Hand-over note after the customer visit.

The customer sells small flying toys online and wants a mini folding camera quadcopter that lives in a pocket. Buyers are aged 14 and over. They fly it from a handset or a phone, indoors or outside in still air, sometimes damp. They want live video, and the craft should hold its height by itself.

What they need:
- 100,000 a year.
- Ready to fly, no more than 105 x 105 mm over the turning propellers and 33 mm high. Folded, no more than 56 x 56 mm. Loose aerial wire is not counted.
- No more than 32 g, ready to fly.
- Ratings already printed on their sales sheet: 3.7 V supply, 7 W in the hover, 0.11 h (6.6 minutes) of flight, 0.3 megapixel picture over 2.4 GHz Wi-Fi, facing forward.
- Full-throttle lift at least 1.6 times the weight.
- It must charge from the customer's own USB lead: 5 V, 500 mA at most, ending in a 2.0 x 0.6 mm DC plug with a 5.5 mm grip. A full charge in 70 minutes, with the craft folded.
- Folded and unfolded by hand. Nothing may fold by itself in flight, even if a propeller is blocked, and damp air must not change that.
- It will be dropped from 1.2 m onto hard floors and should fly again.
- The pilot must be able to tell nose from tail in a dim room.
- The battery must not come out without a tool.

Handset, charging lead and spare propellers are separate orders.

The maker is a toy moulder that assembles by hand at benches. Its presses take moulds with two side slides at most, and the bench has small screwdrivers but no special fixtures.

The designer's answer:

**What has to be lifted, and on what power**

I plan for 28 g, which leaves room under the 32 g limit. The lift target then asks for 1.6 x 28 = 45 g at full throttle, or 11.2 g a rotor. The energy is 7 W x 0.11 h = 0.77 Wh. A single 250 mAh lithium polymer cell holds 3.7 x 0.25 = 0.925 Wh, so the flight uses 83 % of it. A 701625 pouch of that capacity weighs 6.6 g with its protection board.

I choose 6 x 15 coreless motors with the propeller straight on the 0.8 mm shaft. They give 0.69 mN m an ampere and have 1.4 ohm. At 33,000 rpm the back voltage is 2.4 V and 0.93 A drops another 1.3 V, which together is the cell's 3.7 V. The torque there is 0.64 mN m, and I expect 13 g of lift from a 41 mm propeller, 52 g in all. In the hover, at about 25,000 rpm, each motor takes some 1.36 W. Four take 5.4 W, the camera 0.9 W, and the lamps and controller 0.2 W. That is 6.5 W, which leaves 0.5 W for the leads and switches.

A 30 mm propeller would make a neater craft. But hover power goes up as the disc shrinks, and the motors alone would want 5.4 x 41/30 = 7.4 W.

**Getting 95 mm into 56 mm**

The rotors stand on a 54 mm square, so the discs span 54 + 41 = 95 mm and neighbours clear each other by 13 mm. The arms turn about upright pivots on a 33 mm square, which puts each motor 14.85 mm from its pivot.

The obvious fold brings front and rear arms together along each flank. Each arm reaches 14.85 + 4.65 = 19.5 mm to the end of its pod, so a pair needs 39 mm between pivots that are 33 mm apart. They collide. I fold all four anticlockwise, like a pinwheel, so that each arm has one side to itself. The swing is 118°. The front right arm stops at 115°, because at 118° its pod would run 0.6 mm into the lens barrel.

The propellers have two blades. With three, even when one blade points inward, the other two stand 10 mm out beyond the motor axis, and the folded craft is 62 mm wide. Two blades turn to lie along the body, and it folds to about 49 x 50 mm.

**One screw for pivot and shell**

An arm could turn on its screw, but then four loose arms have to be held in line while the top shell goes on. Instead, a hollow post, 3.4 mm at its root, stands on each corner of the lower shell, and the arm is located as soon as it drops on. A boss of the top shell enters the hub and seats on the post at 17.4 mm above the ground. A 1.4 x 10 screw from below goes 3.6 mm into that boss and cuts its own thread. Four screws thus close the body and trap the arms. The shells meet on the post, not on the arm, so the arm keeps 0.1 mm of end float however hard the screw is driven.

**Holding the arm open**

A blocked motor takes at most 4.2/1.4 = 3.0 A, on a full cell, and kicks its arm with its stall torque, some 1.9 mN m after friction and losses in the leads, until the board cuts it off. The arm's hub carries a spring tongue with a 40° nose, which drops into a 0.35 mm groove in the guard wall at each end of the travel. Each groove lies 3.5° past its stop, so its flank presses the arm home and takes up the pivot's play. My estimate is 12 mN m dry and 4.5 with moist nylon. That is over twice the kick in damp air, but whatever blocks a blade also pushes on the arm. On a clockwise rotor blocked outboard at its tip, that makes up to 1.9 x (1 + 14.85/20.5) = 3.3 mN m toward the fold, and within 11 mm of the shaft more than 4.5. The tongue must become stiffer, and it needs measuring.

**Arms that hide the leads**

In flight a rotor bends its arm with only 0.13 N x 14.85 mm = 1.9 N mm. Falls and the wires decide the section. Each arm is a hollow beam, 5.2 wide and 6.5 high, split at 16.1 mm so that the motor drops in and its leads lie in the channel before the upper half snaps on. I use PA6 nylon, because the pod's wall thins to about 0.55 mm beside the bottom of the can, which ABS does not fill, and the tongue and latch have to flex. Four flats, 5.91 mm apart, grip the 6 mm can. Slots below and windows above let air reach it. A soft TPE foot pulls into the cup's floor.

The leads run up a duct, along the beam, round a sleeve that keeps them off the post, and up into the hollow ear. A loop at each motor's socket has 4 mm of slack, and the fold takes 3.

**Body, board and cell**

At 100,000 a year all the plastic pieces are injection moulded. The shells and battery cover are ABS with walls of about 0.9 mm. The shells meet at 16.4 mm, on the lens axis, so each carries half of the collar that holds the camera head and neither needs a slide. The top shell is sprayed silver.

The flight board is 28 mm square and lies flat in the tray on two screws. It carries the radio, gyro, barometer, charger and motor switches. Four lamps, which I want blue in front and red behind, shine through slots in the floor. The cell hangs below in its own box. Beside the board it would widen the body; on top it would sit against the warm camera electronics. Foam keeps the propellers' wash off the barometer, and a silicone pad leads the camera module's heat into the roof.

The floor lamps serve a pilot who looks up at the craft. Front and rear ones are only 7.2 mm apart, and from the side or above none would be seen. So two more lamps stand on top of the board, blue in front and red behind, 19.2 mm apart along the craft. Each shines up a clear polycarbonate rod to the edge of the roof's panel. The rods end 25 mm above the ground. That is 2.8 mm over the ears, which would hide anything lower from the side, and 0.5 mm over the rim of the deck. All six lamps run at 3 mA, 18 mA together.

All four motor sockets have plus on the same pin. A plug in the wrong socket then does not reverse its motor; the motor's hand sets its direction. Lead colours tell the hands apart: red and blue for clockwise, white and black for anticlockwise. The controller holds each motor to 1 A, so the total stays near 4.3 A against the 5 A that a 20 C cell gives.

The charging socket is on the left, where the 5.5 mm grip passes the folded pod with 0.3 mm to spare.

Four square hooks hold the battery cover. A pull does not cam them out; each has to be pressed back with a small screwdriver through a slot in the tray's floor.

**At the bench**

1. Solder and program the board, and screw it into the lower shell.
2. Build each arm: foot, motor, leads, upper half.
3. Drop the arms on their posts and plug in the motors.
4. Glue the two lamp rods into the top shell, fit the thermal pad and camera module in it and plug the camera in. Its leads let the shell lift 20 mm.
5. Close the body with the four pivot screws.
6. Stick in the cell pads, plug in the cell while it lies outside, lay it in and snap the cover on.
7. Check which way each rotor turns, then press on the propellers.

For service, the cover gives the cell, and four screws open the body.

**Check against the brief**

- Open, 105 x 105 x 33 mm: met, 95 x 95 x 29.3.
- Folded, 56 x 56 mm: met, about 49 x 50.
- 32 g: not certain yet; the pieces add up to 28 or 29 g on estimate, to be weighed on the first build.
- Lift 1.6 times the weight: 52/28 = 1.86 on my estimate; to be tested.
- 7 W and 0.11 h: to be tested. The sums close only if 83 % of the cell is usable.
- 0.3 megapixel Wi-Fi picture: met by the bought module.
- Holding height: to be tested with the firmware.
- Handset or phone: the board's radio serves the one, the camera module's Wi-Fi the other; both to be tried.
- Charge in 70 minutes: 250 mAh at 0.3 A is 50 minutes plus the taper; to be tested. The current is within the lead's 500 mA.
- Arms stay open: not shown. The estimated 4.5 mN m beats 3.3 from a blade blocked at its tip, but not a block near the shaft; to be tested with damp arms and the stiffer tongue.
- Folding by hand: 12/14.85 = 0.8 N at the pod, estimated; to be felt again with that tongue.
- Damp air on the flight board: open. It needs a protective coating, kept off the barometer and contacts.
- Drop from 1.2 m: to be tested.
- Nose and tail in the dark: to be tested. Seen from the side at 5 m, the 19.2 mm between blue and red make 19.2/5000 = 3.8 mrad, or 13 minutes of arc, and an eye parts about one. But level with the craft only 0.5 mm of each rod shows over the rim, so the lamps must pass a trial in a dim room before I release the flight board and the shells.
- Battery needs a tool: met.
- Two slides at most: met. The cover uses two and the upper arm half one.

Some weak spots stay open. The folded front right pod clears the lens by only 0.13 mm, which the pivot's play can use up. Its stop must move to 114°, which gives 0.37 mm, before I release the shells, and I will check it on the first mouldings. The limp Wi-Fi aerial has to be dressed clear of the rear right propeller, and the top shell needs a clip to keep it there. On the ground the camera has no wash to cool it, so the controller turns it off after two minutes.

design.py (build123d, millimetres) builds the pieces and their assembly, and ends with product, the parts list, where each made piece names the folder of its shop programs. Its other words: bodies: what moves as one, the first standing still; joins: how the copies of a body hold; joints: a tree, each at 0 in the pose drawn; after: joints that move first; holds_by: the pair that keeps a setting, or hand, or load; stops: copies that meet at the end of a range; followers: pushed along until they touch; cables: drawn only; order: each copy with the way it comes from, and how far; show: about six seconds of the product at work; limbs: a latch, tab or flap that bends as part of its piece; yearly: how many are made in a year; spec: the ratings, loads, sizes and flows of such a product; drives: what moves each axis; balances: it walks, flies, swims or balances. Part 1 of 2:

FILE: design.py
"""Mini folding camera quadcopter. The nose points to -y; the four arms fold anticlockwise against the body."""

import math

from build123d import *


# Axes
ROTOR_PITCH = 54
PIVOT_PITCH = 33
PROP_D = 41
PIVOT_R = PIVOT_PITCH / math.sqrt(2)
ARM = (ROTOR_PITCH - PIVOT_PITCH) / math.sqrt(2)
CORNERS = {"rear left": 45, "rear right": 135, "front right": 225, "front left": 315}
FOLD = {"rear left": 118, "rear right": 118, "front right": 115, "front left": 118}  # the front right pod stops clear of the lens
BLADES_AT = {"rear left": 24, "rear right": 150, "front right": 54, "front left": 122}
BLADES_STOWED, BLADES_ASIDE = 17, -50  # to the arm: lying along the folded body, and clear of the next arm's swing
CLOCKWISE = ("rear right", "front left")
CLOCKWISE_LEADS, ANTICLOCKWISE_LEADS = ("red", "blue"), ("white", "black")  # plus, minus: they tell a motor's hand

# Mouldings
WALL = 0.9
DRAFT = 1
FINE_DRAFT = 0.6  # ribs, posts and bores
PLAY = 0.2
LEAD_IN = 0.3

# Heights of the body
COVER_Z, BOX_Z, TRAY_Z, SEAM_Z, BAND_Z, DECK_Z, PANEL_Z = 2.1, 3.1, 11.1, 16.4, 19.7, 24.5, 25
FLOOR_Z = TRAY_Z + WALL
CEILING_Z, ROOF_Z = 23.4, 23.9  # under the deck and under the panel

# Plans of the body: half width, where the side starts to flare, and the neck and tip of each diagonal (radius, half width)
BODY = 15.3
SEAM_PLAN = (BODY, 7, 19.8, 3.1, 26.2, 3)
DECK_PLAN = (11.2, 6.6, 14.6, 2.45, 25.4, 2.1)
ROOM_PLAN = (BODY - WALL, 6.8, 19.3, 2.25, 21.6, 2.2)
CEILING_PLAN = (10.95, 6.6, 14.5, 1.6, 21.4, 1.45)
RIDGE_FROM, RIDGE_FALL = 14.2, 9.5  # the diagonal ridges fall from this radius, at this angle
RIM_W, RIM_H = 0.55, 0.2
PANEL, PANEL_R = 19.1, 2.6
OVAL_PITCH, OVAL_L, OVAL_W, OVAL_DEEP = 12.8, 3.3, 1.6, 0.25
FACET_FOOT, FACET_TOP = (6.7, 15.1), (4.8, 13.7)  # half length, distance from the middle
FACET_Z, FACET_SPLAY, STRIP_H = 23.9, 28, 0.25
DIMPLE_Z, DIMPLE_W, DIMPLE_H, DIMPLE_DEEP = 19.1, 1.1, 1.6, 0.15  # the V-shaped mark on the right side

# Nose
COLLAR_D, COLLAR_Y = 9, 16.8
BROW_W, BROW_Z, BROW_R = 9.4, 21.7, 1.2
LENS_D, LENS_Y, GLASS_D = 5.4, 17.6, 1.7
BEZEL_D, BEZEL_T = 7.1, 1.2
HOLDER, HOLDER_T = 6.4, 3.3

# Pivots
EAR_R, EAR_Z, EAR_TOP = 4.9, 18.9, 22.2
SKIRT_R, SKIRT_TOP, SKIRT_FROM = 5.6, 19.3, 215
LUG_R, LUG_Z = 5.1, 9.8
HUB_R = 3.9
TRACK_R, GUARD_FROM = HUB_R + PLAY, 163
POST_D, POST_Z, SHOULDER_D, THRUST_D, END_FLOAT = 3.4, 17.4, 4.6, 7, 0.1  # the post stands on the lower ear
HUB_WALL, SLEEVE_T = 0.7, 0.6  # the leads lie between the hub's wall and a sleeve round the post
SCREW_D, PIVOT_SCREW_L, BOARD_SCREW_L, PILOT_D, SCREW_HOLE = 1.4, 10, 3, 1.1, 1.6  # tapping screws
SCREW_Z, HEAD_ROOM, BOSS_D = 11, 3.1, 2.9
WALL_END = 6  # the side wall ends this far along the folded arm

# Detent: a tongue in the hub whose nose drops into a groove at each end of the fold
TONGUE_AT, TONGUE_HALF, TONGUE_Z = 185, 22, 12.4
NOSE_H, NOSE_R, GROOVE_R, FLANK = 1.2, 4.68, 4.45, 40  # the nose is drawn unbent, into the flank of its groove
NOSE_W, NOSE_PLAY = 2.3, 0.15  # its flat sides slide in a slot in the hub's floor, which takes the side load off the tongue
GROOVE_PAST = 3.5  # each groove lies so many degrees past its stop, so that its flank takes up the play and presses the arm home
NOTCH_FROM, NOTCH_R, SLIT = 134, 2.4, 16  # the leads leave the hub by this notch

# Arm and pod
ARM_Z, SPLIT_Z, ARM_TOP = 12.2, 16.1, 18.7
BEAM_W = 5.2
POD_R, POD_Z, CAP_TOP = 3.85, 3.4, 23.6
CUP = [(3.75, 11), (3.55, 7.5), (3, 4)]  # radius, height
WINDOW_Z, WINDOW_W, WINDOW_R, CAP_HOLE = 20, 3.1, 2.85, 4.2
SLOT_W, SLOT_TOP, SLOT_R = 1.2, 11.2, 2.85
DUCT_W, DUCT_OUT, DUCT_Z = 3.3, 4.9, 5.9
LOOP_W, LOOP_R, LOOP_Z, LOOP_ROOT, LOOP_TOP = 4.6, 4.65, 14.3, 17.8, 18.5
BARB_W, BARB_Z, BARB, BARB_SLACK = 2.4, 15.1, 0.3, 0.15
GUIDE_X, GUIDE_L, GUIDE_T, GUIDE_Z = 7.2, 2.4, 0.8, 14.9
FOOT_D = 3.8
STEM_D, STEM_L, STEM_HEAD = 1.6, 1.1, 2.2

# Coreless motor 6 x 15
MOTOR_D, MOTOR_L, MOTOR_TOP = 6, 15, 22.7
SHAFT_D, SHAFT_L = 0.8, 4.5
MOTOR_Z = MOTOR_TOP - MOTOR_L
MOTOR_FIT, SHAFT_FIT, SEAT_L = 0.09, 0.05, 6  # can and shaft crush flats in their bores by so much on the diameter
CAN_T, SLEEVE_D, BUSH_D, BUSH_L = 0.25, 2, 1.5, 1.4
MAGNET_D, MAGNET_L, WINDING_D, WINDING_T, END_CAP_L = 4.2, 9.4, 5.2, 0.35, 2

# Propeller. Each row of the blade: radius, chord in plan, thickness; thick enough to fill
SPINNER_D, SPINNER_Z, SPINNER_TOP = 3.7, 23.5, 29.3
BLADE = [(1, 2.8, 0.8), (3, 4.1, 0.75), (6, 5.3, 0.7), (9, 6.3, 0.7), (12.5, 6.9, 0.7), (16, 6.3, 0.7), (18.5, 4.7, 0.6), (20, 2.4, 0.45)]
BLADE_Z, BLADE_RISE, BLADE_PITCH, ROOT_ANGLE, CAMBER, EDGE_T = 26.2, 0.6, 19, 34, 0.04, 0.3

# Battery box and cover
BOX_W, LIP = 21.6, 0.15
NOTCH_Y, NOTCH_W, NOTCH_TOP, TAB_TOP, TAB_R = 12.6, 2.8, 7.6, 5.2, 0.6
COVER_PLAY, RAIL_X, RAIL_TOP = 0.1, 8.55, 5  # rails inside the box walls locate the cover
HOOK_Y, HOOK_W, HOOK_T, HOOK_BARB, HOOK_SLIT = 8.2, 4.6, 0.95, 0.55, 1
HOOK_PLAY, HOOK_SLACK = 0.05, 0.15  # between a hook and the box wall: beside it, and under its catch
RELEASE_X = (7.9, 12)  # slot in the floor over each hook
VENT_L, VENT_W, VENT_PITCH = 13, 1.5, 3  # four, between the hooks
CELL_T, CELL_W, CELL_L, TAPE_W, TAPE_L, TAPE_T = 7, 16, 25, 18.4, 2, 5  # pouch cell 701625; the box takes a pack 1 longer and 0.6 wider
CELL_RIB_X, CELL_RIB_Y = 8.35, 3  # ribs that keep the cell off the hooks
PAD_L, PAD_W, PAD_T = 7, 3.4, 1.5  # squeezed by a quarter with the cover hanging on its hooks
PAD_PLACES = [(way * x, y, turn) for x, y, turn in ((5.7, 6.5, 90), (4.2, -12.1, 0)) for way in (1, -1)]  # one covers the tip of a board screw
HATCH, HATCH_Y, CHANNEL_W, CHANNEL_Y = (12.4, 10.2), -5.1, 7.6, 13.4  # the floor is open for a finger on the cell's plug, and for its leads

# Flight board and what stands on it
BOARD, BOARD_T, BOARD_Z, BOARD_CORNER = 28, 0.8, 13.6, 17.9
BOARD_TOP = BOARD_Z + BOARD_T
BOARD_SCREWS = [(6.3, -11.6), (-6.3, 11.6)]
RIB_AT, RIB_T, RIB_IN = 6.6, 0.9, 13.1
PIN_PITCH, PIN_HOLE, PIN_BACK = 1.25, 0.5, 0.45  # Molex PicoBlade
SOCKET_T, SOCKET_H, PLUG_H, PLUG_GRIP = 3.2, 4.2, 5.5, 0.04
FLAT_PITCH, FLAT_L, FLAT_H, FLAT_LEAD_Z, CELL_PINS = 1.2, 4.5, 1.55, 0.95, 6  # Molex Pico-EZmate
JACK, JACK_BORE, JACK_DEEP, JACK_PIN, JACK_LEGS, LEG_HOLE = (4.2, 8, 3.4), 2.1, 7, 0.55, [(1.2, 4.6), (-1.2, 4.6)], 0.8  # for a DC plug 2.0 x 0.6
MOTOR_SOCKET_AT, WIFI_SOCKET_X, CELL_SOCKET_Y = (8.6, 10.8), -10.9, -6.3
CHARGE_Y = 5.4  # a plug with a grip of 5.5 passes the folded pod
SWITCH_Y, SWITCH_BODY, LEVER_W, LEVER_L, SWITCH_TRAVEL, PEG_PITCH, PEG_HOLE = 11.8, (6.7, 2.6, 1.4), 1.3, 2, 1.5, 3, 0.9
LED_X, LED_Y, LED_WINDOW = 12.6, 3.6, (3.2, 1.6)
ROOF_LAMPS, LAMP = [(4.4, -9.6), (0, 9.6)], (1.6, 0.8, 0.6)  # blue in front and red behind, each under a clear rod that ends level with the panel
LAMP_GUIDE_D, LAMP_GUIDE_Z, LAMP_COLLAR_D, LAMP_COLLAR_T = 1.6, 15.3, 2.4, 0.8
BARO_AT, BARO, BARO_FOAM = (-2.7, 5.8), (2.5, 2, 0.95), (4.5, 4, 2)
AERIAL_AT, AERIAL_L, AERIAL_Z, AERIAL_D = (11.4, -1.5), 31, 18.2, 0.6  # a quarter wave at 2.4 GHz

# Camera module
WIFI, WIFI_T, WIFI_Z, SHIELD, SHIELD_H = 16, 0.8, 20.6, 11, 1.7
WIFI_SCREWS = [(6.5, 6.5), (-6.5, -6.5)]
THERMAL_PAD, THERMAL_PAD_T, PAD_CORNER = 10, 1, 0.5  # squeezed by a fifth between shield and roof
TAIL_W, TAIL_T = 5, 0.15
COAX_D, COAX_X, COAX_PINCH = 0.9, -8.4, 0.08
LEAD_D, POWER_LEAD_D = 0.5, 0.6  # AWG 32 to the camera; AWG 28 to the motors and from the cell
COAX_PATH = [(-4, 5.5, 19.9), (COAX_X, 14.3, SEAM_Z), (COAX_X, 15.6, SEAM_Z), (-8.3, 26.5, 18.4), (-11, 36, 21.3), (-13, 44, 24), (-15.4, 53, 28)]
CORE_PATH = [COAX_PATH[-1], (-15, 54.7, 30.4), (-12.8, 56.8, 32.6), (-9.3, 58.8, 34.9)]

UP = (Align.CENTER, Align.CENTER, Align.MIN)
DOWN = (Align.CENTER, Align.CENTER, Align.MAX)


def lean(height, angle=DRAFT):
    return height * math.tan(math.radians(angle))


def polar(r, angle):
    return r * math.cos(math.radians(angle)), r * math.sin(math.radians(angle))


def pivot(corner):
    """The frame of a pivot, with x along the open arm."""
    return Rot(0, 0, CORNERS[corner]) * Pos(PIVOT_R, 0, 0)


PIVOTS = [pivot(corner) for corner in CORNERS]
SIDES = [Rot(0, 0, 90 * k) for k in range(4)]
LEDGES = [side * Pos(way * RIB_AT, 0, 0) for side in SIDES for way in (1, -1)]
RIBS = LEDGES[:-1]  # the charge socket takes the place of the last
HOOKS = [side * Pos(0, way * HOOK_Y, 0) for side in SIDES[::2] for way in (1, -1)]


def turned(profile, start=0, end=360):
    """A profile of (radius, height), revolved about z between two angles."""
    with BuildPart() as part:
        with BuildSketch(Plane.XZ.rotated((0, 0, start))):
            with BuildLine():
                Polyline(*profile, close=True)
            make_face()
        revolve(axis=Axis.Z, revolution_arc=end - start)
    return part.part


def block(xs, ys, zs, taper=0, r=0):
    """A block between two values of x, y and z, which narrows by taper from the first z to the second."""
    with BuildPart() as part:
        with BuildSketch(Plane.XY.offset(zs[0])) as outline:
            with Locations((sum(xs) / 2, sum(ys) / 2)):
                Rectangle(abs(xs[1] - xs[0]), abs(ys[1] - ys[0]))
            if r:
                fillet(outline.vertices(), r)
        extrude(amount=zs[1] - zs[0], taper=taper)
    return part.part


def across(width, middle=0):
    return middle - width / 2, middle + width / 2


def plan(sizes, z, inset=0.0, tip_r=0.9):
    """The body's outline at height z: a square whose sides flare into four diagonal arms."""
    half, flare, neck, neck_w, tip, tip_w = sizes
    half, neck_w, tip, tip_w = half - inset, neck_w - inset, tip - inset, tip_w - inset
    with BuildSketch(Plane.XY.offset(z)) as outline:
        with BuildLine():
            for turn in range(0, 360, 90):
                side = lambda x, y: Vector(x, y).rotate(Axis.Z, turn)
                diagonal = lambda r, w: Vector(r, w).rotate(Axis.Z, turn - 45)
                Line(side(-flare, -half), side(flare, -half))
                TangentArc(side(flare, -half), diagonal(neck, -neck_w), tangent=side(1, 0))
                FilletPolyline(diagonal(neck, -neck_w), diagonal(tip, -tip_w), diagonal(tip, tip_w), diagonal(neck, neck_w), radius=tip_r)
                TangentArc(side(half, -flare), diagonal(neck, neck_w), tangent=side(0, -1))
        make_face()
    return outline.sketch


def through(*sections):
    with BuildPart() as part:
        loft(sections, ruled=True)
    return part.part


def above_ridges(drop):
    """All that lies above the deck and its falling ridges, lowered by drop."""
    top = DECK_Z - drop
    return turned([(0, top), (RIDGE_FROM, top), (2 * BODY, top - lean(2 * BODY - RIDGE_FROM, RIDGE_FALL)), (2 * BODY, top + 3), (0, top + 3)])


def facet_plan(half, out, z, back=9.5):
    with BuildSketch(Plane.XY.offset(z)) as outline:
        wide = half + lean(out - back, FACET_SPLAY)
        Polygon((-half, -out), (half, -out), (wide, -back), (-wide, -back), align=None)
    return outline.sketch


def along_lens(d, y0, y1):
    """A cylinder on the lens axis, from y0 to y1 ahead of the middle."""
    with BuildPart() as part:
        with BuildSketch(Plane.XZ.offset(y0)):
            with Locations((0, SEAM_Z)):
                Circle(d / 2)
        extrude(amount=y1 - y0)
    return part.part


def lens_seat():
    """The split collar enters the groove between the camera head's bezel and its holder; the play takes the glue."""
    return [along_lens(LENS_D + PLAY, BODY - 2, COLLAR_Y), along_lens(BEZEL_D + PLAY, COLLAR_Y - BEZEL_T - PLAY / 2, COLLAR_Y + 1)]


def fold_room(corner, zs):
    """The opening in the side wall that the arm swings into; its end is the folded stop."""
    with BuildPart() as room:
        with Locations(pivot(corner) * Rot(0, 0, FOLD[corner])):
            add(block((0, ARM), across(BEAM_W), zs))
            add(block((0, WALL_END), (0, BEAM_W), zs))
    return room.part


def post_r(z):
    """The pivot post narrows upward with its draft."""
    return POST_D / 2 - lean(z - ARM_Z, FINE_DRAFT)


def pilot(z0, z1):
    """The hole for a tapping screw that enters at z0, with its lead-in."""
    mouth = z0 + math.copysign(LEAD_IN, z1 - z0)
    return turned([(0, z0), (SCREW_D / 2, z0), (PILOT_D / 2, mouth), (PILOT_D / 2 - lean(abs(z1 - mouth), FINE_DRAFT), z1), (0, z1)])


def boss(z0, z1):
    """From its face at z0 to its root at z1."""
    return turned([(0, z0), (BOSS_D / 2, z0), (BOSS_D / 2 + lean(abs(z1 - z0), FINE_DRAFT), z1), (0, z1)])


def detent_wedge(tip):
    """The plan of the detent's nose and of its grooves."""
    land, root = 0.15, NOSE_W / 2
    depth = lean(root - land, FLANK)
    return (tip - depth, -root), (tip, -land), (tip, land), (tip - depth, root)


def charge_opening(z):
    return block((BODY - 2, BODY + 1), across(JACK[0] + 2 * PLAY, CHARGE_Y), (z, SEAM_Z + math.copysign(0.5, SEAM_Z - z)), -DRAFT)


def switch_opening():
    """In the rear wall."""
    return block(across(LEVER_W + SWITCH_TRAVEL + 1.6), (BODY - 2, BODY + 1), (BOARD_TOP - PLAY, SEAM_Z), -DRAFT)


def coax_opening():
    """The two shells pinch the aerial's jacket, which relieves its terminal."""
    with BuildPart() as opening:
        with Locations((COAX_X, BODY - 0.5, SEAM_Z)):
            Cylinder((COAX_D - COAX_PINCH) / 2, 3, rotation=(90, 0, 0))
    return opening.part


def top_room():
    """The inside of the top shell."""
    knee = BAND_Z - 0.3
    with BuildPart() as room:
        add(through(plan(ROOM_PLAN, SEAM_Z), plan(ROOM_PLAN, knee, lean(knee - SEAM_Z)), plan(CEILING_PLAN, CEILING_Z)))
        add(above_ridges(DECK_Z - CEILING_Z - 0.01), mode=Mode.SUBTRACT)
        add(block(across(PANEL - 2 * WALL), across(PANEL - 2 * WALL), (CEILING_Z - 1, ROOF_Z), DRAFT, PANEL_R - WALL))
        with Locations(*SIDES):
            add(through(*(facet_plan(half - WALL, out - WALL, z) for (half, out), z in ((FACET_FOOT, knee + 0.1), (FACET_TOP, FACET_Z - WALL)))))
        with Locations(*PIVOTS):
            add(turned([(0, SEAM_Z), (TRACK_R + 0.1, SEAM_Z), (TRACK_R + 0.05, EAR_Z), (EAR_R - WALL, EAR_Z),
                        (EAR_R - WALL - 0.05, EAR_TOP - RIM_H - WALL), (0, EAR_TOP - RIM_H - WALL)]))
    return room.part


def make_top_shell():
    band_top = plan(SEAM_PLAN, BAND_Z, lean(BAND_Z - SEAM_Z))
    with BuildPart() as deck_field:
        extrude(plan(DECK_PLAN, FACET_Z - 3, RIM_W, 0.5), amount=5)
        add(above_ridges(RIM_H), mode=Mode.INTERSECT)
    with BuildPart() as skirt:
        add(turned([(TRACK_R, SEAM_Z), (SKIRT_R, SEAM_Z), (SKIRT_R - 0.05, SKIRT_TOP - 0.25), (SKIRT_R - 0.3, SKIRT_TOP), (TRACK_R, SKIRT_TOP)],
                   SKIRT_FROM, 350))
        add(block((0, ARM), across(BEAM_W + PLAY), (SEAM_Z, EAR_TOP)), mode=Mode.SUBTRACT)
    with BuildPart() as collar:
        add(along_lens(COLLAR_D, BODY - WALL, COLLAR_Y))
        chamfer(collar.edges().group_by(Axis.Y)[0], 0.15)
        split(bisect_by=Plane.XY.offset(SEAM_Z))
    with BuildPart() as brow:
        add(block(across(BROW_W), (-BODY - 0.1, -BODY + 2), (SEAM_Z, BROW_Z), DRAFT))
        fillet(brow.edges().group_by(Axis.Z)[-1].sort_by(Axis.X)[::3], BROW_R)
    with BuildPart() as panel:
        add(block(across(PANEL), across(PANEL), (DECK_Z - 1, PANEL_Z), r=PANEL_R))
        fillet(panel.edges().group_by(Axis.Z)[-1], 0.4)
        with BuildSketch(Plane.XY.offset(PANEL_Z)):
            with PolarLocations(OVAL_PITCH / math.sqrt(2), 4, 45):
                SlotOverall(OVAL_L, OVAL_W)
        extrude(amount=-OVAL_DEEP, taper=35, mode=Mode.SUBTRACT)
    with BuildPart() as dimple:
        slope = (FACET_FOOT[1] - FACET_TOP[1]) / (FACET_Z - BAND_Z)
        with BuildSketch(Plane((DIMPLE_DEEP - BODY, 0, DIMPLE_Z), x_dir=(0, -1, 0), z_dir=(-1, 0, slope))):
            Polygon((0, 0), (DIMPLE_W / 2, DIMPLE_H), (-DIMPLE_W / 2, DIMPLE_H), align=None)
        extrude(amount=1, taper=-25)

    with BuildPart() as shell:
        add(through(plan(SEAM_PLAN, SEAM_Z), band_top, plan(DECK_PLAN, DECK_Z)))
        add(above_ridges(0.01), mode=Mode.SUBTRACT)
        add(deck_field, mode=Mode.SUBTRACT)
        add(panel)
        with Locations(*SIDES):
            add(through(facet_plan(*FACET_FOOT, BAND_Z - 0.1), facet_plan(*FACET_TOP, FACET_Z)))
            add(through(*(facet_plan(FACET_TOP[0] - k, FACET_TOP[1] - k - 0.2, z) for k, z in ((0.3, FACET_Z), (0.5, FACET_Z + STRIP_H)))))
        with Locations(*PIVOTS):
            rim, field = EAR_R - lean(EAR_TOP - EAR_Z), EAR_TOP - RIM_H
            add(turned([(0, EAR_Z), (EAR_R, EAR_Z), (rim, field), (rim - RIM_H, EAR_TOP), (rim - RIM_W, EAR_TOP), (rim - RIM_W - RIM_H, field), (0, field)]))
        add([fold_room(corner, (SEAM_Z, EAR_Z)) for corner in CORNERS], mode=Mode.SUBTRACT)
        with Locations(*PIVOTS):
            add(skirt)
        add(brow)
        add(collar)
        add(top_room(), mode=Mode.SUBTRACT)
        add([*lens_seat(), charge_opening(BOARD_TOP + JACK[2] + PLAY), coax_opening()], mode=Mode.SUBTRACT)
        add(dimple, mode=Mode.SUBTRACT)

        # Bosses that enter the hubs and seat on the pivot posts, and two for the Wi-Fi board
        end_r, shoulder_z, root_z = post_r(POST_Z), ARM_TOP + END_FLOAT, EAR_TOP - 0.4
        with Locations(*PIVOTS):
            add(turned([(0, POST_Z), (end_r - LEAD_IN, POST_Z), (end_r, POST_Z + LEAD_IN), (end_r + lean(root_z - POST_Z, FINE_DRAFT), root_z), (0, root_z)]))
            for turn in (-90, 0, 90):  # ribs that take the arm's lift
                add(Rot(0, 0, turn) * block((0, SHOULDER_D / 2), across(RIB_T), (shoulder_z, root_z), -FINE_DRAFT))
            add(pilot(POST_Z, SCREW_Z + PIVOT_SCREW_L + 0.6), mode=Mode.SUBTRACT)
        with Locations(*WIFI_SCREWS):
            add(boss(WIFI_Z + WIFI_T, ROOF_Z))
            add(pilot(WIFI_Z + WIFI_T, WIFI_Z + BOARD_SCREW_L + 0.55), mode=Mode.SUBTRACT)
        with Locations(*ROOF_LAMPS):  # holes for the lamp guides; the play takes the glue
            add(turned([(0, CEILING_Z - 0.1), (lamp_guide_r(CEILING_Z) + PLAY / 2, CEILING_Z - 0.1),
                        (lamp_guide_r(PANEL_Z) + PLAY / 2, PANEL_Z + 0.1), (0, PANEL_Z + 0.1)]), mode=Mode.SUBTRACT)
        with Locations(*SIDES):  # stops round the thermal pad
            add(block(across(THERMAL_PAD / 2), across(RIB_T, (THERMAL_PAD + RIB_T) / 2 + PLAY), (ROOF_Z, WIFI_Z + WIFI_T + SHIELD_H + PLAY), DRAFT))
        # Ribs that enter the lower shell and back the board against its plugs
        with Locations(*RIBS):
            add(block(across(RIB_T), (RIB_IN, BODY - WALL - PLAY), (BOARD_TOP + PLAY, BAND_Z + 1), -FINE_DRAFT))
            add(block(across(RIB_T), (BODY - WALL - 0.5, BODY - 0.5), (SEAM_Z, BAND_Z), -FINE_DRAFT))
    return shell.part


def box_outline(z, inset=0.0):
    """Half sizes of the battery box, which carries the tray's front and rear walls on downward."""
    return BOX_W / 2 - lean(TRAY_Z - z) - inset, BODY - lean(SEAM_Z - z) - inset


def tray_room():
    """The inside of the lower shell above its floor."""
    with BuildPart() as room:
        add(through(plan(ROOM_PLAN, FLOOR_Z, lean(SEAM_Z - FLOOR_Z)), plan(ROOM_PLAN, SEAM_Z)))
    return room.part


def floor_openings():
    """For the cell's plug and leads, the four lamps and the board's screws. Over each hook a slot bares the top of the box wall, on which
    the hook catches; it lets air in, and a small screwdriver that presses the hook back."""
    zs = (TRAY_Z, FLOOR_Z)
    with BuildPart() as openings:
        add(block(across(HATCH[0]), across(HATCH[1], HATCH_Y), zs, r=2.5))
        add(block(across(CHANNEL_W), (HATCH_Y, CHANNEL_Y), zs, r=0.5))
        with Locations(*HOOKS):
            add(block(RELEASE_X, across(HOOK_W + 2 * PLAY), zs))
        with BuildSketch(Plane.XY.offset(TRAY_Z)):
            with GridLocations(2 * LED_X, 2 * LED_Y, 2, 2):
                SlotOverall(*LED_WINDOW, rotation=90)
        extrude(amount=WALL)
        with Locations(*BOARD_SCREWS):
            add(pilot(BOARD_Z, TRAY_Z))
    return openings.part


def post_bore():
    """The pivot screw's way up the post."""
    return turned([(0, SCREW_Z), (SCREW_HOLE / 2, SCREW_Z), (SCREW_HOLE / 2 - lean(POST_Z - SCREW_Z, FINE_DRAFT), POST_Z), (0, POST_Z)])


def make_lower_shell():
    with BuildPart() as lug:  # the lower ear, dished round its screw, with the thrust face and the post on which the arm turns
        add(turned([(0, SCREW_Z), (HEAD_ROOM / 2, SCREW_Z), (HEAD_ROOM / 2, LUG_Z), (HEAD_ROOM / 2 + WALL, LUG_Z),
                    (HEAD_ROOM / 2 + WALL + 0.1, SCREW_Z), (LUG_R - 1.2, SCREW_Z),
                    (LUG_R - 1.1, LUG_Z), (LUG_R - 0.35, LUG_Z), (LUG_R - 0.1, LUG_Z + 0.25), (LUG_R - lean(SEAM_Z - FLOOR_Z), FLOOR_Z),
                    (THRUST_D / 2 + 0.2, FLOOR_Z), (THRUST_D / 2, ARM_Z), (POST_D / 2 + 0.15, ARM_Z), (post_r(ARM_Z), ARM_Z + 0.15),
                    (post_r(POST_Z), POST_Z - LEAD_IN), (post_r(POST_Z) - 0.2, POST_Z), (0, POST_Z)]))
        add(post_bore(), mode=Mode.SUBTRACT)
    with BuildPart() as guard:  # its end is the open stop
        add(turned([(TRACK_R, FLOOR_Z), (LUG_R - lean(SEAM_Z - FLOOR_Z), FLOOR_Z), (LUG_R, SEAM_Z), (TRACK_R + LEAD_IN, SEAM_Z),
                    (TRACK_R + 0.05, SEAM_Z - LEAD_IN)], GUARD_FROM, 350))
        add(block((0, ARM), across(BEAM_W), (FLOOR_Z, SEAM_Z)), mode=Mode.SUBTRACT)
    with BuildPart() as groove:
        with BuildSketch(Plane.XY.offset(FLOOR_Z)):
            Polygon(*detent_wedge(GROOVE_R), align=None)
        extrude(amount=SEAM_Z - FLOOR_Z, taper=-FINE_DRAFT)
    with BuildPart() as cell_rib:
        with BuildSketch(Plane.XZ):
            wall = box_outline(BOX_Z, WALL - 0.1)[0]
            Polygon((wall, RAIL_TOP + PLAY), (wall, TRAY_Z), (CELL_RIB_X, TRAY_Z), (CELL_RIB_X + 0.05, RAIL_TOP + 2), align=None)
        extrude(amount=RIB_T, both=True)
        add(block((0, BOX_W), across(RIB_T + 0.1), (TRAY_Z, RAIL_TOP), FINE_DRAFT), mode=Mode.INTERSECT)
    with BuildPart() as chin:
        add(along_lens(COLLAR_D, BODY - WALL, COLLAR_Y - PLAY))
        split(bisect_by=Plane.XY.offset(SEAM_Z), keep=Keep.BOTTOM)

    with BuildPart() as shell:
        add(through(plan(SEAM_PLAN, TRAY_Z, lean(SEAM_Z - TRAY_Z)), plan(SEAM_PLAN, SEAM_Z)))
        x, y = box_outline(TRAY_Z)
        add(block((-x, x), (-y, y), (TRAY_Z, BOX_Z), DRAFT))
        x, y = box_outline(BOX_Z, WALL)
        add(block((-x, x), (-y, y), (BOX_Z, TRAY_Z), FINE_DRAFT), mode=Mode.SUBTRACT)
        with Locations(*(side * Pos(0, way * CELL_RIB_Y, 0) for side in SIDES[::2] for way in (1, -1))):
            add(cell_rib)
        add(chin)
        add(tray_room(), mode=Mode.SUBTRACT)
        add([fold_room(corner, (FLOOR_Z, SEAM_Z)) for corner in CORNERS], mode=Mode.SUBTRACT)
        with Locations(*PIVOTS):
            add(turned([(0, LUG_Z), (LUG_R - 0.5, LUG_Z), (LUG_R - 0.5, SEAM_Z), (0, SEAM_Z)]), mode=Mode.SUBTRACT)
            add(lug)
            add(guard)
        with Locations(*(pivot(corner) * Rot(0, 0, TONGUE_AT + turn) for corner in CORNERS for turn in (-GROOVE_PAST, FOLD[corner] + GROOVE_PAST))):
            add(groove, mode=Mode.SUBTRACT)
        with Locations(*LEDGES):  # ledges under the board, and sloping stops that centre it
            add(block(across(RIB_T + PLAY), (RIB_IN, BODY - 0.5), (FLOOR_Z, BOARD_Z)))
            add(block(across(RIB_T + PLAY), (BOARD / 2 + PLAY / 2, BODY - 0.4), (BOARD_Z, BOARD_TOP), 8))
        for screw_x, screw_y in BOARD_SCREWS:  # each boss is tied to the next ledge
            add(Pos(screw_x, screw_y) * boss(BOARD_Z, FLOOR_Z))
            add(block(across(RIB_T + PLAY, math.copysign(RIB_AT, screw_x)), (screw_y, math.copysign(BOARD / 2, screw_y)), (FLOOR_Z, BOARD_Z)))
        add([*lens_seat(), charge_opening(BOARD_TOP - PLAY), coax_opening(), switch_opening(), floor_openings()], mode=Mode.SUBTRACT)
        for way in (1, -1):
            add(block((way * (x - 0.5), way * (x + 2)), across(NOTCH_W, NOTCH_Y), (BOX_Z, NOTCH_TOP), DRAFT), mode=Mode.SUBTRACT)
    return shell.part


def hook_catch():
    """A hook's outer face from root to crest. The catch is square, so that a pull does not cam it out."""
    root = box_outline(BOX_Z, WALL + COVER_PLAY)[0]
    face, catch_z = root - lean(TRAY_Z - BOX_Z, FINE_DRAFT) + HOOK_PLAY, TRAY_Z + HOOK_SLACK
    return (root, BOX_Z), (face, catch_z), (face + HOOK_BARB, catch_z + lean(HOOK_BARB))


def make_battery_cover():
    x, y = box_outline(BOX_Z, -LIP)
    inner_x, inner_y = box_outline(BOX_Z, WALL + COVER_PLAY)
    _, (face, _), (crest, crest_z) = hook_catch()
    with BuildPart() as hook:
        with BuildSketch(Plane.XZ):
            back, tip_z = face - HOOK_T, crest_z + 1.1
            Polygon((back - lean(tip_z - BOX_Z, FINE_DRAFT), BOX_Z), *hook_catch(), (crest - 0.01, crest_z + 0.2), (face - 0.05, tip_z),
                    (back + 0.3, tip_z), (back, tip_z - 0.5), align=None)
        extrude(amount=HOOK_W, both=True)
        add(block((0, BOX_W), across(HOOK_W), (BOX_Z, BOARD_Z), FINE_DRAFT), mode=Mode.INTERSECT)
    with BuildPart() as rails:  # between the hooks and in the front corners
        for ys in (across(2 * (HOOK_Y - HOOK_SLIT) - HOOK_W), (-inner_y, -HOOK_Y - HOOK_W / 2 - HOOK_SLIT)):
            add(block((RAIL_X, inner_x), ys, (BOX_Z, RAIL_TOP), DRAFT))
        chamfer(rails.edges().group_by(Axis.Z)[-1], 0.25)
    with BuildPart() as tongue:  # in the notch of the box
        add(block((inner_x, x - LIP), across(NOTCH_W - 2 * COVER_PLAY, NOTCH_Y), (BOX_Z, TAB_TOP), DRAFT))
        fillet(tongue.edges().group_by(Axis.Z)[-1].filter_by(Axis.X), TAB_R)
    with BuildPart() as cover:
        add(block((-x, x), (-y, y), (COVER_Z, BOX_Z), r=0.4))
        chamfer(cover.edges().group_by(Axis.Z)[0], 0.25)
        with BuildSketch(Plane.XY.offset(COVER_Z)):  # vents
            with GridLocations(0, VENT_PITCH, 1, 4):
                SlotOverall(VENT_L, VENT_W)
        extrude(amount=BOX_Z - COVER_Z, mode=Mode.SUBTRACT)
        with Locations(*HOOKS):
            add(hook)
        for feature in (rails, tongue):
            add(feature)
            mirror(feature.part, about=Plane.YZ)
    return cover.part


def arm_half(to_z, beam_wall=0.0, hub_wall=0.0):
    """The hub and the beam that runs from it to the pod, from the split to the height to_z, with their draft."""
    with BuildPart() as half:
        with BuildSketch(Plane.XY.offset(SPLIT_Z)):
            Circle(HUB_R - hub_wall)
            Rectangle(ARM, BEAM_W - 2 * beam_wall, align=(Align.MIN, Align.CENTER))
        extrude(amount=to_z - SPLIT_Z, taper=FINE_DRAFT)
    return half.part


def ring(rs, zs, start=0, end=360):
    return turned([(rs[0], zs[0]), (rs[1], zs[0]), (rs[1], zs[1]), (rs[0], zs[1])], start, end)


def motor_seat():
    """The cup's bore. Four flats between the slots grip the can over a ledge, and still do when the nylon has swollen."""
    bore, floor_z, flats = MOTOR_D / 2 + 0.01, POD_Z + STEM_L, MOTOR_D - MOTOR_FIT
    with BuildPart() as seat:
        for z, size in ((POD_Z, flats), (MOTOR_Z + SEAT_L, flats), (SPLIT_Z, flats + 0.5)):
            with BuildSketch(Plane.XY.offset(z)):
                Rectangle(size, size, rotation=45)
        loft(ruled=True)
        add(turned([(0, POD_Z), (STEM_D / 2, POD_Z), (STEM_D / 2, floor_z), (1.9, floor_z), (2.15, MOTOR_Z), (bore, MOTOR_Z),
                    (bore + lean(SPLIT_Z - MOTOR_Z, FINE_DRAFT), SPLIT_Z - LEAD_IN), (bore + 0.17, SPLIT_Z), (0, SPLIT_Z)]), mode=Mode.INTERSECT)
    return seat.part


def pivot_bore():
    """It follows the post with the same draft."""
    top = ARM_TOP - WALL
    return turned([(0, ARM_Z), (post_r(ARM_Z) + PLAY / 2 + LEAD_IN, ARM_Z), (post_r(ARM_Z + LEAD_IN) + PLAY / 2, ARM_Z + LEAD_IN), (post_r(top) + PLAY / 2, top), (0, top)])


def pivot_sleeve():
    """It keeps the leads off the post, and reaches the roof of the upper half."""
    top, outer = ARM_TOP - WALL, PLAY / 2 + SLEEVE_T
    return turned([(0, ARM_Z), (post_r(ARM_Z) + outer, ARM_Z), (post_r(top) + outer, top), (0, top)])


def cup_room():
    """The inside of the lower half: wire channel and duct, motor seat and the hole for the foot."""
    seat = motor_seat()
    with BuildPart() as room:
        add(arm_half(ARM_Z + WALL, WALL, HUB_WALL))
        for way in (1, -1):  # shoulders that the guides of the upper half bear on
            start = GUIDE_X + GUIDE_L / 2 + 0.06
            add(block((start, start + WALL), (way * (BEAM_W / 2 - WALL - GUIDE_T), way * BEAM_W), (ARM_Z, SPLIT_Z), FINE_DRAFT), mode=Mode.SUBTRACT)
        with Locations((ARM, 0)):
            add(seat)
        with BuildPart() as duct:
            add(block((ARM - DUCT_OUT + WALL - 0.1, ARM), across(DUCT_W - 2 * WALL + 0.2), (SPLIT_Z, DUCT_Z), FINE_DRAFT))
            with BuildSketch(Plane.XZ):  # the floor follows the leads round their bend
                Polygon((ARM - DUCT_OUT, DUCT_Z + 2.4), (ARM - 3.3, DUCT_Z + 0.65), (ARM - 2.4, DUCT_Z), (ARM - DUCT_OUT, DUCT_Z), align=None)
            extrude(amount=DUCT_W, both=True, mode=Mode.SUBTRACT)
    return room.part


def cup_slots():
    """Three slots that cool the motor."""
    with BuildPart() as slots:
        with Locations(*(Pos(ARM, 0) * Rot(0, 0, turn) for turn in (-90, 0, 90))):
            add(block((SLOT_R, POD_R + 1), across(SLOT_W), (SLOT_TOP, POD_Z), -FINE_DRAFT))
    return slots.part


def tongue_gap():
    """Where the tongue of the upper half hangs, and the slot in the floor that guides its nose."""
    reach, floor_z = (POST_D / 2, HUB_R + 1), ARM_Z + WALL
    with BuildPart() as gap:
        with Locations(Rot(0, 0, TONGUE_AT)):
            add(block(reach, across(2 * (polar(HUB_R, TONGUE_HALF)[1] + PLAY)), (floor_z, SPLIT_Z), -FINE_DRAFT))
            add(block(reach, across(NOSE_W + 2 * NOSE_PLAY), (ARM_Z, floor_z), -FINE_DRAFT))
    return gap.part


def make_arm_lower():
    with BuildPart() as cup:
        with BuildSketch(Plane.XZ) as profile:
            with BuildLine():
                Spline((POD_R, SPLIT_Z), *CUP, tangents=((-lean(1), -1), (-0.25, -1)))
                TangentArc(CUP[-1], (CUP[-1][0] - 0.7, POD_Z), tangent=(-0.25, -1))
                Polyline((CUP[-1][0] - 0.7, POD_Z), (0, POD_Z), (0, SPLIT_Z), (POD_R, SPLIT_Z))
            make_face()
        revolve(axis=Axis.Z)
    with BuildPart() as duct:
        add(block((ARM - DUCT_OUT, ARM), across(DUCT_W), (ARM_Z + 0.1, DUCT_Z), DRAFT))
        fillet(duct.faces().sort_by(Axis.X)[0].edges().sort_by(Axis.Z)[:3], 0.5)
    with BuildPart() as barb:  # the loop of the upper half catches it
        crest = POD_R + 0.05 + BARB
        add(turned([(POD_R - 0.5, BARB_Z), (crest, BARB_Z), (crest, BARB_Z + 0.25), (POD_R - 0.05, SPLIT_Z), (POD_R - 0.5, SPLIT_Z)], -45, 45))
        add(block((0, LOOP_R), across(BARB_W), (BARB_Z, SPLIT_Z)), mode=Mode.INTERSECT)
    with BuildPart() as arm:
        add(arm_half(ARM_Z))
        add(duct)
        with Locations((ARM, 0)):
            add(cup)
            add(barb)
        add(cup_room(), mode=Mode.SUBTRACT)
        add([cup_slots(), tongue_gap()], mode=Mode.SUBTRACT)
        add(pivot_sleeve())
        add(pivot_bore(), mode=Mode.SUBTRACT)
    return arm.part


def cap_room():
    """The inside of the upper half."""
    bore, seat = post_r(POST_Z) + PLAY / 2 + 0.02, MOTOR_D / 2 + 0.02
    with BuildPart() as room:
        add(arm_half(ARM_TOP - WALL, WALL, HUB_WALL))
        add(turned([(0, ARM_TOP - WALL), (bore, ARM_TOP - WALL), (bore, ARM_TOP - LEAD_IN), (0, ARM_TOP - LEAD_IN)]))
        with Locations((ARM, 0)):
            add(turned([(0, SPLIT_Z), (seat + 0.15, SPLIT_Z), (seat + 0.06, SPLIT_Z + LEAD_IN), (seat, MOTOR_TOP + PLAY), (CAP_HOLE / 2, MOTOR_TOP + PLAY),
                        (CAP_HOLE / 2, CAP_TOP), (0, CAP_TOP)]))
        add(ring((NOTCH_R, HUB_R - HUB_WALL), (SPLIT_Z, ARM_TOP - WALL), TONGUE_AT - TONGUE_HALF, TONGUE_AT + TONGUE_HALF))
        add(ring((NOTCH_R, HUB_R + 1), (SPLIT_Z, ARM_TOP - WALL), TONGUE_AT + TONGUE_HALF, TONGUE_AT + TONGUE_HALF + SLIT))
    return room.part


def cap_openings():
    """Four windows in the motor cap, the notch for the leads, and the mouth of the pivot bore."""
    bore = post_r(POST_Z) + PLAY / 2 + 0.02
    with BuildPart() as openings:
        with Locations(*(Pos(ARM, 0) * Rot(0, 0, turn) for turn in range(45, 360, 90))):
            add(block((2, POD_R + 1), across(WINDOW_W), (WINDOW_Z, CAP_TOP), -DRAFT))
        with Locations((ARM, 0, WINDOW_Z)):
            Cone(WINDOW_R, WINDOW_R - 0.1, CAP_TOP - WINDOW_Z, align=UP, mode=Mode.SUBTRACT)
        add(ring((NOTCH_R, HUB_R + 1), (SPLIT_Z, ARM_TOP), NOTCH_FROM, TONGUE_AT - TONGUE_HALF))
        add(turned([(0, ARM_TOP - LEAD_IN), (bore, ARM_TOP - LEAD_IN), (bore + 0.2, ARM_TOP), (0, ARM_TOP)]))
    return openings.part


def loop_window(reach=LOOP_R + 1):
    """The eye between the loop's two legs, in the frame of the pod."""
    return block((POD_R - 0.5, reach), across(BARB_W + 2 * PLAY), (BARB_Z - BARB_SLACK, LOOP_ROOT))


def loop_relief():
    """The cap's wall is open behind each leg, which so bends over its whole length; in the frame of the pod."""
    with BuildPart() as relief:
        for way in (1, -1):
            add(block((1, LOOP_R), (way * BARB_W / 2, way * (LOOP_W / 2 + PLAY)), (SPLIT_Z, LOOP_ROOT), FINE_DRAFT))
        add(turned([(0, SPLIT_Z), (POD_R + 0.05, SPLIT_Z), (POD_R + 0.03, LOOP_ROOT), (0, LOOP_ROOT)]), mode=Mode.INTERSECT)
    return relief.part


def make_arm_upper():
    relief = loop_relief()
    with BuildPart() as cap:
        with Locations((0, 0, SPLIT_Z)):
            Cone(POD_R, POD_R - lean(CAP_TOP - SPLIT_Z), CAP_TOP - SPLIT_Z, align=UP)
        fillet(cap.edges().group_by(Axis.Z)[-1], 0.25)
    with BuildPart() as loop:
        inside = POD_R + 0.05
        add(turned([(POD_R - 0.4, LOOP_TOP), (POD_R - 0.4, LOOP_ROOT), (inside - 0.02, LOOP_ROOT), (inside, SPLIT_Z), (inside + 0.01, LOOP_Z + LEAD_IN),
                    (inside + 0.15, LOOP_Z), (LOOP_R - 0.05, LOOP_Z), (LOOP_R, SPLIT_Z), (LOOP_R - 0.04, LOOP_TOP - 0.3), (LOOP_R - 0.35, LOOP_TOP)], -60, 60))
        add(block((0, LOOP_R + 1), across(LOOP_W), (LOOP_Z, LOOP_TOP)), mode=Mode.INTERSECT)
        add(loop_window(), mode=Mode.SUBTRACT)
    with BuildPart() as nose:  # chamfered below, so that it enters its groove as the arm goes onto the post
        with BuildSketch(Plane.XY.offset(TONGUE_Z).rotated((0, 0, TONGUE_AT))):
            back = HUB_R - HUB_WALL + 0.05
            Polygon((back, -NOSE_W / 2), *detent_wedge(NOSE_R), (back, NOSE_W / 2), align=None)
        extrude(amount=NOSE_H)
        add(turned([(TRACK_R + 0.1, TONGUE_Z), (NOSE_R + 0.5, TONGUE_Z), (NOSE_R + 0.5, TONGUE_Z + 1)]), mode=Mode.SUBTRACT)
    with BuildPart() as arm:
        add(arm_half(ARM_TOP))
        with Locations((ARM, 0)):
            add(cap)
            add(relief, mode=Mode.SUBTRACT)
            add(loop)
        add(cap_room(), mode=Mode.SUBTRACT)
        add(cap_openings(), mode=Mode.SUBTRACT)
        # The detent tongue and its nose
        root_z, end_z = ARM_TOP - WALL, TONGUE_Z + NOSE_H
        slant = lean(SPLIT_Z - end_z, FINE_DRAFT)
        add(turned([(HUB_R - HUB_WALL, SPLIT_Z), (HUB_R - HUB_WALL + slant, end_z), (HUB_R + slant, end_z), (HUB_R, SPLIT_Z)],
                   TONGUE_AT - TONGUE_HALF, TONGUE_AT + TONGUE_HALF))
        add(nose)
        # Guides that enter the channel of the lower half
        for way in (1, -1):
            wall = BEAM_W / 2 - WALL
            add(block(across(GUIDE_L, GUIDE_X), (way * (wall - GUIDE_T), way * (wall - 0.06)), (GUIDE_Z, SPLIT_Z), -2 * DRAFT))
            add(block(across(GUIDE_L + 0.2, GUIDE_X), (way * (wall - GUIDE_T - 0.1), way * (wall + 0.2)), (SPLIT_Z, root_z + 0.1)))
    return arm.part


def make_foot():
    with BuildPart() as foot:
        with BuildSketch(Plane.XZ):
            with BuildLine():
                RadiusArc((0, 0), (FOOT_D / 2, FOOT_D / 2), -FOOT_D / 2)
                head_z = POD_Z + STEM_L  # the head is pulled through the cup's floor
                Polyline((FOOT_D / 2, FOOT_D / 2), (FOOT_D / 2, POD_Z), (STEM_D / 2, POD_Z), (STEM_D / 2, head_z), (STEM_HEAD / 2, head_z),
                         (STEM_HEAD / 2, head_z + 0.25), (0.5, head_z + 1), (0, head_z + 1), (0, 0))
            make_face()
        revolve(axis=Axis.Z)
    return foot.part


def blade_height(r, y, hand):
    """The middle of the blade at radius r, y across it. The leading edge is the high one; hand is 1 for anticlockwise."""
    slope = min(BLADE_PITCH / (2 * math.pi * r), math.tan(math.radians(ROOT_ANGLE)))
    return BLADE_Z + BLADE_RISE * r / (PROP_D / 2) + hand * slope * y - CAMBER * y * y / 2


def blade_section(r, chord, thick, hand):
    reach = chord / 2 + 0.4
    faces = [[(r, y, blade_height(r, y, hand) + way * t / 2) for y, t in ((-reach, EDGE_T), (0, thick), (reach, EDGE_T))] for way in (1, -1)]
    with BuildLine() as section:
        for points in faces:
            Spline(*points)
        for end in (0, -1):
            Line(faces[0][end], faces[1][end])
    return Face(section.wire())

def propeller(hand):
    widest = max(chord for _, chord, _ in BLADE)
    stations = [(r, chord if r < 12 else widest, thick) for r, chord, thick in BLADE[:-2]] + [(PROP_D / 2 + 0.5, widest, BLADE[-1][2])]
    with BuildPart() as blade:
        loft([blade_section(*row, hand) for row in stations])
        with BuildSketch(Plane.XY.offset(SPINNER_Z - 1)):
            with BuildLine():
                edge = [(r + 0.1 * (r == BLADE[0][0]), chord / 2) for r, chord, _ in BLADE]
                Spline(*edge, (PROP_D / 2, 0), *((r, -y) for r, y in edge[::-1]))
                Line(edge[0], (edge[0][0], -edge[0][1]))
            make_face()
        extrude(amount=SPINNER_TOP - SPINNER_Z, mode=Mode.INTERSECT)
    with BuildPart() as prop:
        with BuildSketch(Plane.XZ):
            with BuildLine():
                r = SPINNER_D / 2
                RadiusArc((r, SPINNER_TOP - r), (0, SPINNER_TOP), -r)
                Polyline((0, SPINNER_TOP), (0, SPINNER_Z + 0.6), (0.6, SPINNER_Z), (r - 0.15, SPINNER_Z), (r, SPINNER_Z + 0.6), (r, SPINNER_TOP - r))
            make_face()
        revolve(axis=Axis.Z)
        with BuildSketch(Plane.XY.offset(SPINNER_Z)):  # three flats grip the shaft, and what they shed has room between them
            Circle(SHAFT_D / 2 + 0.03)
            RegularPolygon((SHAFT_D - SHAFT_FIT) / 2, 3, major_radius=False, mode=Mode.INTERSECT)
        extrude(amount=MOTOR_TOP + SHAFT_L - SPINNER_Z, mode=Mode.SUBTRACT)
        with PolarLocations(0, 2):
            add(blade)
    return prop.part


def make_propeller_a():
    return propeller(-1)


def make_propeller_b():
    return propeller(1)


# The motor, a bought unit
SLEEVE_Z = MOTOR_TOP - MAGNET_L - 1.3
COMMUTATOR_D, COMMUTATOR_L, NOSE_TOP = 1.6, 1.8, MOTOR_TOP + 0.3


def make_motor_can():
    r, inner = MOTOR_D / 2, MOTOR_D / 2 - CAN_T
    with BuildPart() as can:
        add(turned([(r, MOTOR_Z), (r, MOTOR_TOP), (SLEEVE_D / 2, MOTOR_TOP), (SLEEVE_D / 2, NOSE_TOP), (BUSH_D / 2, NOSE_TOP), (BUSH_D / 2, SLEEVE_Z),
                    (SLEEVE_D / 2, SLEEVE_Z),
                    (SLEEVE_D / 2, MOTOR_TOP - 2 * CAN_T), (inner, MOTOR_TOP - 2 * CAN_T), (inner, MOTOR_Z)]))
        fillet(can.edges().filter_by(GeomType.CIRCLE).group_by(SortBy.RADIUS)[-1].sort_by(Axis.Z)[-1], 0.35)
    return can.part


def make_motor_magnet():
    return ring((SLEEVE_D / 2, MAGNET_D / 2), (SLEEVE_Z, SLEEVE_Z + MAGNET_L))


def make_motor_bush():
    return ring((SHAFT_D / 2 + 0.02, BUSH_D / 2), (0, BUSH_L))


def make_motor_shaft():
    with BuildPart() as shaft:
        with Locations((0, 0, MOTOR_Z + 0.9)):
            Cylinder(SHAFT_D / 2, MOTOR_L + SHAFT_L - 0.9, align=UP)
        chamfer(shaft.edges().filter_by(GeomType.CIRCLE), 0.1)
    return shaft.part


def make_motor_winding():
    """The self-supporting copper cup on its commutator."""
    r, top, disc = WINDING_D / 2, SLEEVE_Z + MAGNET_L + 0.2, SLEEVE_Z - 1
    return turned([(SHAFT_D / 2, disc - COMMUTATOR_L), (COMMUTATOR_D / 2, disc - COMMUTATOR_L), (COMMUTATOR_D / 2, disc), (r, disc), (r, top),
                   (r - WINDING_T, top),
                   (r - WINDING_T, SLEEVE_Z - 0.1), (SHAFT_D / 2, SLEEVE_Z - 0.1)])


def make_motor_brush_cap():
    r, floor_z = MOTOR_D / 2 - CAN_T, MOTOR_Z + 0.9
    with BuildPart() as cap:
        add(turned([(0, MOTOR_Z + 0.2), (r, MOTOR_Z + 0.2), (r, MOTOR_Z + END_CAP_L + 0.8), (r - 0.5, MOTOR_Z + END_CAP_L + 0.8), (r - 0.5, floor_z),
                    (0, floor_z)]))
        with PolarLocations(0, 2):  # two brush leaves that lie on the commutator
            add(block((-r + 0.45, 0.6), (COMMUTATOR_D / 2 + 0.01, COMMUTATOR_D / 2 + 0.13), (floor_z + 0.9, floor_z + 1.7)))
    return cap.part


def pins(count, pitch=PIN_PITCH):
    return [(k - (count - 1) / 2) * pitch for k in range(count)]


def socket_width(count):
    return (count - 1) * PIN_PITCH + 3


def plug_body(count, z0, z1, grip=0.0):
    """The part of a PicoBlade plug that enters its socket, with two keys."""
    with BuildPart() as body:
        add(block(across(socket_width(count) - 0.9 + grip), (-SOCKET_T / 2 + 0.4, SOCKET_T / 2 - 0.7), (z0, z1)))
        with Locations(*((way * (socket_width(count) / 2 - 0.85), 0) for way in (1, -1))):
            add(block(across(0.5), (0, SOCKET_T / 2 - 0.3), (z0, z1)))
    return body.part


def socket(count):
    """An upright PicoBlade header; its origin lies on the board."""
    with BuildPart() as header:
        add(block(across(socket_width(count)), across(SOCKET_T), (0, SOCKET_H)))
        add(plug_body(count, 1, SOCKET_H), mode=Mode.SUBTRACT)
        with Locations(*((x, -PIN_BACK, -2) for x in pins(count))):
            Cylinder(0.16, 5, align=UP)
    return header.part


def plug(count):
    with BuildPart() as housing:
        add(plug_body(count, 1, PLUG_H, PLUG_GRIP))
        add(block(across(socket_width(count)), (-SOCKET_T / 2 + 0.4, SOCKET_T / 2 - 0.3), (SOCKET_H + 0.5, PLUG_H)))
        with Locations(*((x, -PIN_BACK, 1) for x in pins(count))):
            Cylinder(0.16, 2.2, align=UP, mode=Mode.SUBTRACT)
    return housing.part


def flat_width(count):
    return (count - 1) * FLAT_PITCH + 3


def flat_plug(count, grip=PLUG_GRIP):
    """A Pico-EZmate plug, pressed on square to the board and keyed by two ears; its leads leave toward +y."""
    with BuildPart() as housing:
        add(block(across(flat_width(count) - 1.2 + grip), (0.7 - FLAT_L / 2, FLAT_L / 2), (0.3, FLAT_H)))
        add(block(across(flat_width(count) - 0.6), (0.7 - FLAT_L / 2, 1.5 - FLAT_L / 2), (0.3, FLAT_H)))
    return housing.part


def flat_socket(count):
    """Its header; the origin lies on the board."""
    with BuildPart() as header:
        add(block(across(flat_width(count)), across(FLAT_L), (0, FLAT_H)))
        add(flat_plug(count, 0), mode=Mode.SUBTRACT)
    return header.part


def make_motor_socket():
    return flat_socket(2)


def make_motor_plug():
    return flat_plug(2)


def make_camera_socket():
    return socket(3)


def make_camera_plug():
    return plug(3)


def make_charge_socket():
    """For the DC plug 2.0 x 0.6 of the USB charging lead. The origin lies on the board under its mouth, which points to -y."""
    width, length, height = JACK
    with BuildPart() as jack:
        add(block(across(width), (0, length), (0, height)))
        with Locations(Location((0, 0, height / 2), (-90, 0, 0))):
            Cylinder(JACK_BORE / 2, JACK_DEEP, align=UP, mode=Mode.SUBTRACT)
            Cone(JACK_BORE / 2 + LEAD_IN, JACK_BORE / 2, LEAD_IN, align=UP, mode=Mode.SUBTRACT)
            with Locations((0, 0, JACK_DEEP)):
                Cylinder(JACK_PIN / 2, JACK_DEEP - 1.5, align=DOWN)
        with Locations(*JACK_LEGS):
            Cylinder(LEG_HOLE / 2 - 0.1, BOARD_T + 0.7, align=DOWN)
    return jack.part


def make_cell_plug():
    return flat_plug(CELL_PINS)


def make_cell_socket():
    return flat_socket(CELL_PINS)


def make_switch_body():
    """A side-slide switch; the lever points to -y."""
    width, length, height = SWITCH_BODY
    with BuildPart() as body:
        add(block(across(width), (1 - length, 1), (0, height)))
        add(block(across(3 + SWITCH_TRAVEL), (1.3 - length, 0.3), (0.25, height - 0.2)), mode=Mode.SUBTRACT)
        add(block(across(LEVER_W + SWITCH_TRAVEL + 0.1), (1 - length, 0), (0.25, height - 0.2)), mode=Mode.SUBTRACT)
        with Locations(*((x, -0.33, 0) for x in pins(2, PEG_PITCH))):
            Cylinder(PEG_HOLE / 2 - 0.07, 0.5, align=DOWN)
    return body.part


def make_switch_lever():
    _, length, height = SWITCH_BODY
    with BuildPart() as lever:
        add(block(across(3), (1.34 - length, 0.26), (0.28, height - 0.23)))
        add(block(across(LEVER_W), (1 - length - LEVER_L, 0), (0.28, height - 0.23), r=0.2))
    return lever.part


# Places on the flight board: x, y and the turn of the part
MOTOR_SOCKETS = {corner: (*tuple(Vector(MOTOR_SOCKET_AT).rotate(Axis.Z, angle - 45))[:2], angle + 45) for corner, angle in CORNERS.items()}
CAMERA_SOCKET = (WIFI_SOCKET_X, 0, -90)
CHARGE_SOCKET = (BODY - 0.1, CHARGE_Y, 90)
CELL_SOCKET = Pos(0, CELL_SOCKET_Y, BOARD_Z) * Rot(0, 180, 0)
SWITCH = (0, SWITCH_Y, 180)
HOLDER_Y = BODY - WALL - 0.15
CAMERA_NOTCH = (HOLDER + 2 * PLAY, HOLDER_Y - HOLDER_T - 0.35)  # width, distance from the middle


def on_board(x, y, turn):
    return Pos(x, y, BOARD_TOP) * Rot(0, 0, turn)


def board_outline():
    """Square, cut back at the four hubs, and notched round the camera head."""
    with BuildSketch() as outline:
        Rectangle(BOARD, BOARD)
        Rectangle(2 * BOARD_CORNER, 2 * BOARD_CORNER, rotation=45, mode=Mode.INTERSECT)
        with Locations((0, -CAMERA_NOTCH[1] - BOARD / 2)):
            RectangleRounded(CAMERA_NOTCH[0], BOARD, 0.5, mode=Mode.SUBTRACT)
    return outline.sketch


def make_flight_board():
    holes = [(CAMERA_SOCKET, x, -PIN_BACK, PIN_HOLE) for x in pins(3)] + [(CHARGE_SOCKET, *at, LEG_HOLE) for at in JACK_LEGS]
    holes += [((*at, 0), 0, 0, SCREW_HOLE) for at in BOARD_SCREWS]
    holes += [(SWITCH, x, -0.33, PEG_HOLE) for x in pins(2, PEG_PITCH)] + [((*AERIAL_AT, 0), 0, 0, AERIAL_D + 0.1)]
    with BuildPart() as board:
        extrude(board_outline(), amount=BOARD_T)
        for place, x, y, d in holes:
            with Locations(on_board(*place) * Pos(x, y, BOARD_T - BOARD_TOP)):
                Hole(d / 2)
    return board.part


def wire_along(path, d):
    with BuildPart() as wire:
        with BuildSketch(Plane(path @ 0, z_dir=path % 0)):
            Circle(d / 2)
        sweep(path=path)
    return wire.part


def make_control_aerial():
    """Soldered into the flight board and bent under the Wi-Fi board."""
    (x, y), run = AERIAL_AT, 20
    rest = AERIAL_L - run - (AERIAL_Z - BOARD_TOP)
    with BuildLine() as path:
        FilletPolyline((x, y, BOARD_Z - 0.3), (x, y, AERIAL_Z), (x - run, y, AERIAL_Z), (x - run, y - rest, AERIAL_Z), radius=2)
    return wire_along(path.wire(), AERIAL_D)


def make_camera_head():
    with BuildPart() as head:
        add(block(across(HOLDER), (-HOLDER_Y, HOLDER_T - HOLDER_Y), across(HOLDER, SEAM_Z)))
        add(along_lens(LENS_D, HOLDER_Y, LENS_Y))
        add(along_lens(BEZEL_D, COLLAR_Y - BEZEL_T, COLLAR_Y))
        chamfer(head.edges().group_by(Axis.Y)[0], 0.25)
        with Locations((0, -LENS_Y, SEAM_Z)):
            Cone(GLASS_D / 2 + 0.3, GLASS_D / 2, 0.3, rotation=(-90, 0, 0), align=UP, mode=Mode.SUBTRACT)
        add(along_lens(GLASS_D, LENS_Y - 1.3, LENS_Y), mode=Mode.SUBTRACT)
    return head.part


def make_camera_lens():
    with BuildPart() as lens:
        add(along_lens(GLASS_D, LENS_Y - 1.3, LENS_Y - 0.1))
        fillet(lens.edges().group_by(Axis.Y)[0], 0.3)
    return lens.part


def make_camera_tail():
    """The flexible circuit from the sensor to the Wi-Fi board."""
    back, low, high = HOLDER_T - HOLDER_Y, SEAM_Z + HOLDER / 2 - 0.7, WIFI_Z - 0.5
    with BuildPart() as tail:
        with BuildSketch(Plane.YZ):
            with BuildLine():
                for z in (-TAIL_T / 2, TAIL_T / 2):
                    Spline((back, low + z), (0.4 - WIFI / 2, high + z), tangents=((1, 0), (1, 0)))
                Line((back, low - TAIL_T / 2), (back, low + TAIL_T / 2))
                Line((0.4 - WIFI / 2, high - TAIL_T / 2), (0.4 - WIFI / 2, high + TAIL_T / 2))
            make_face()
        extrude(amount=TAIL_W / 2, both=True)
    return tail.part
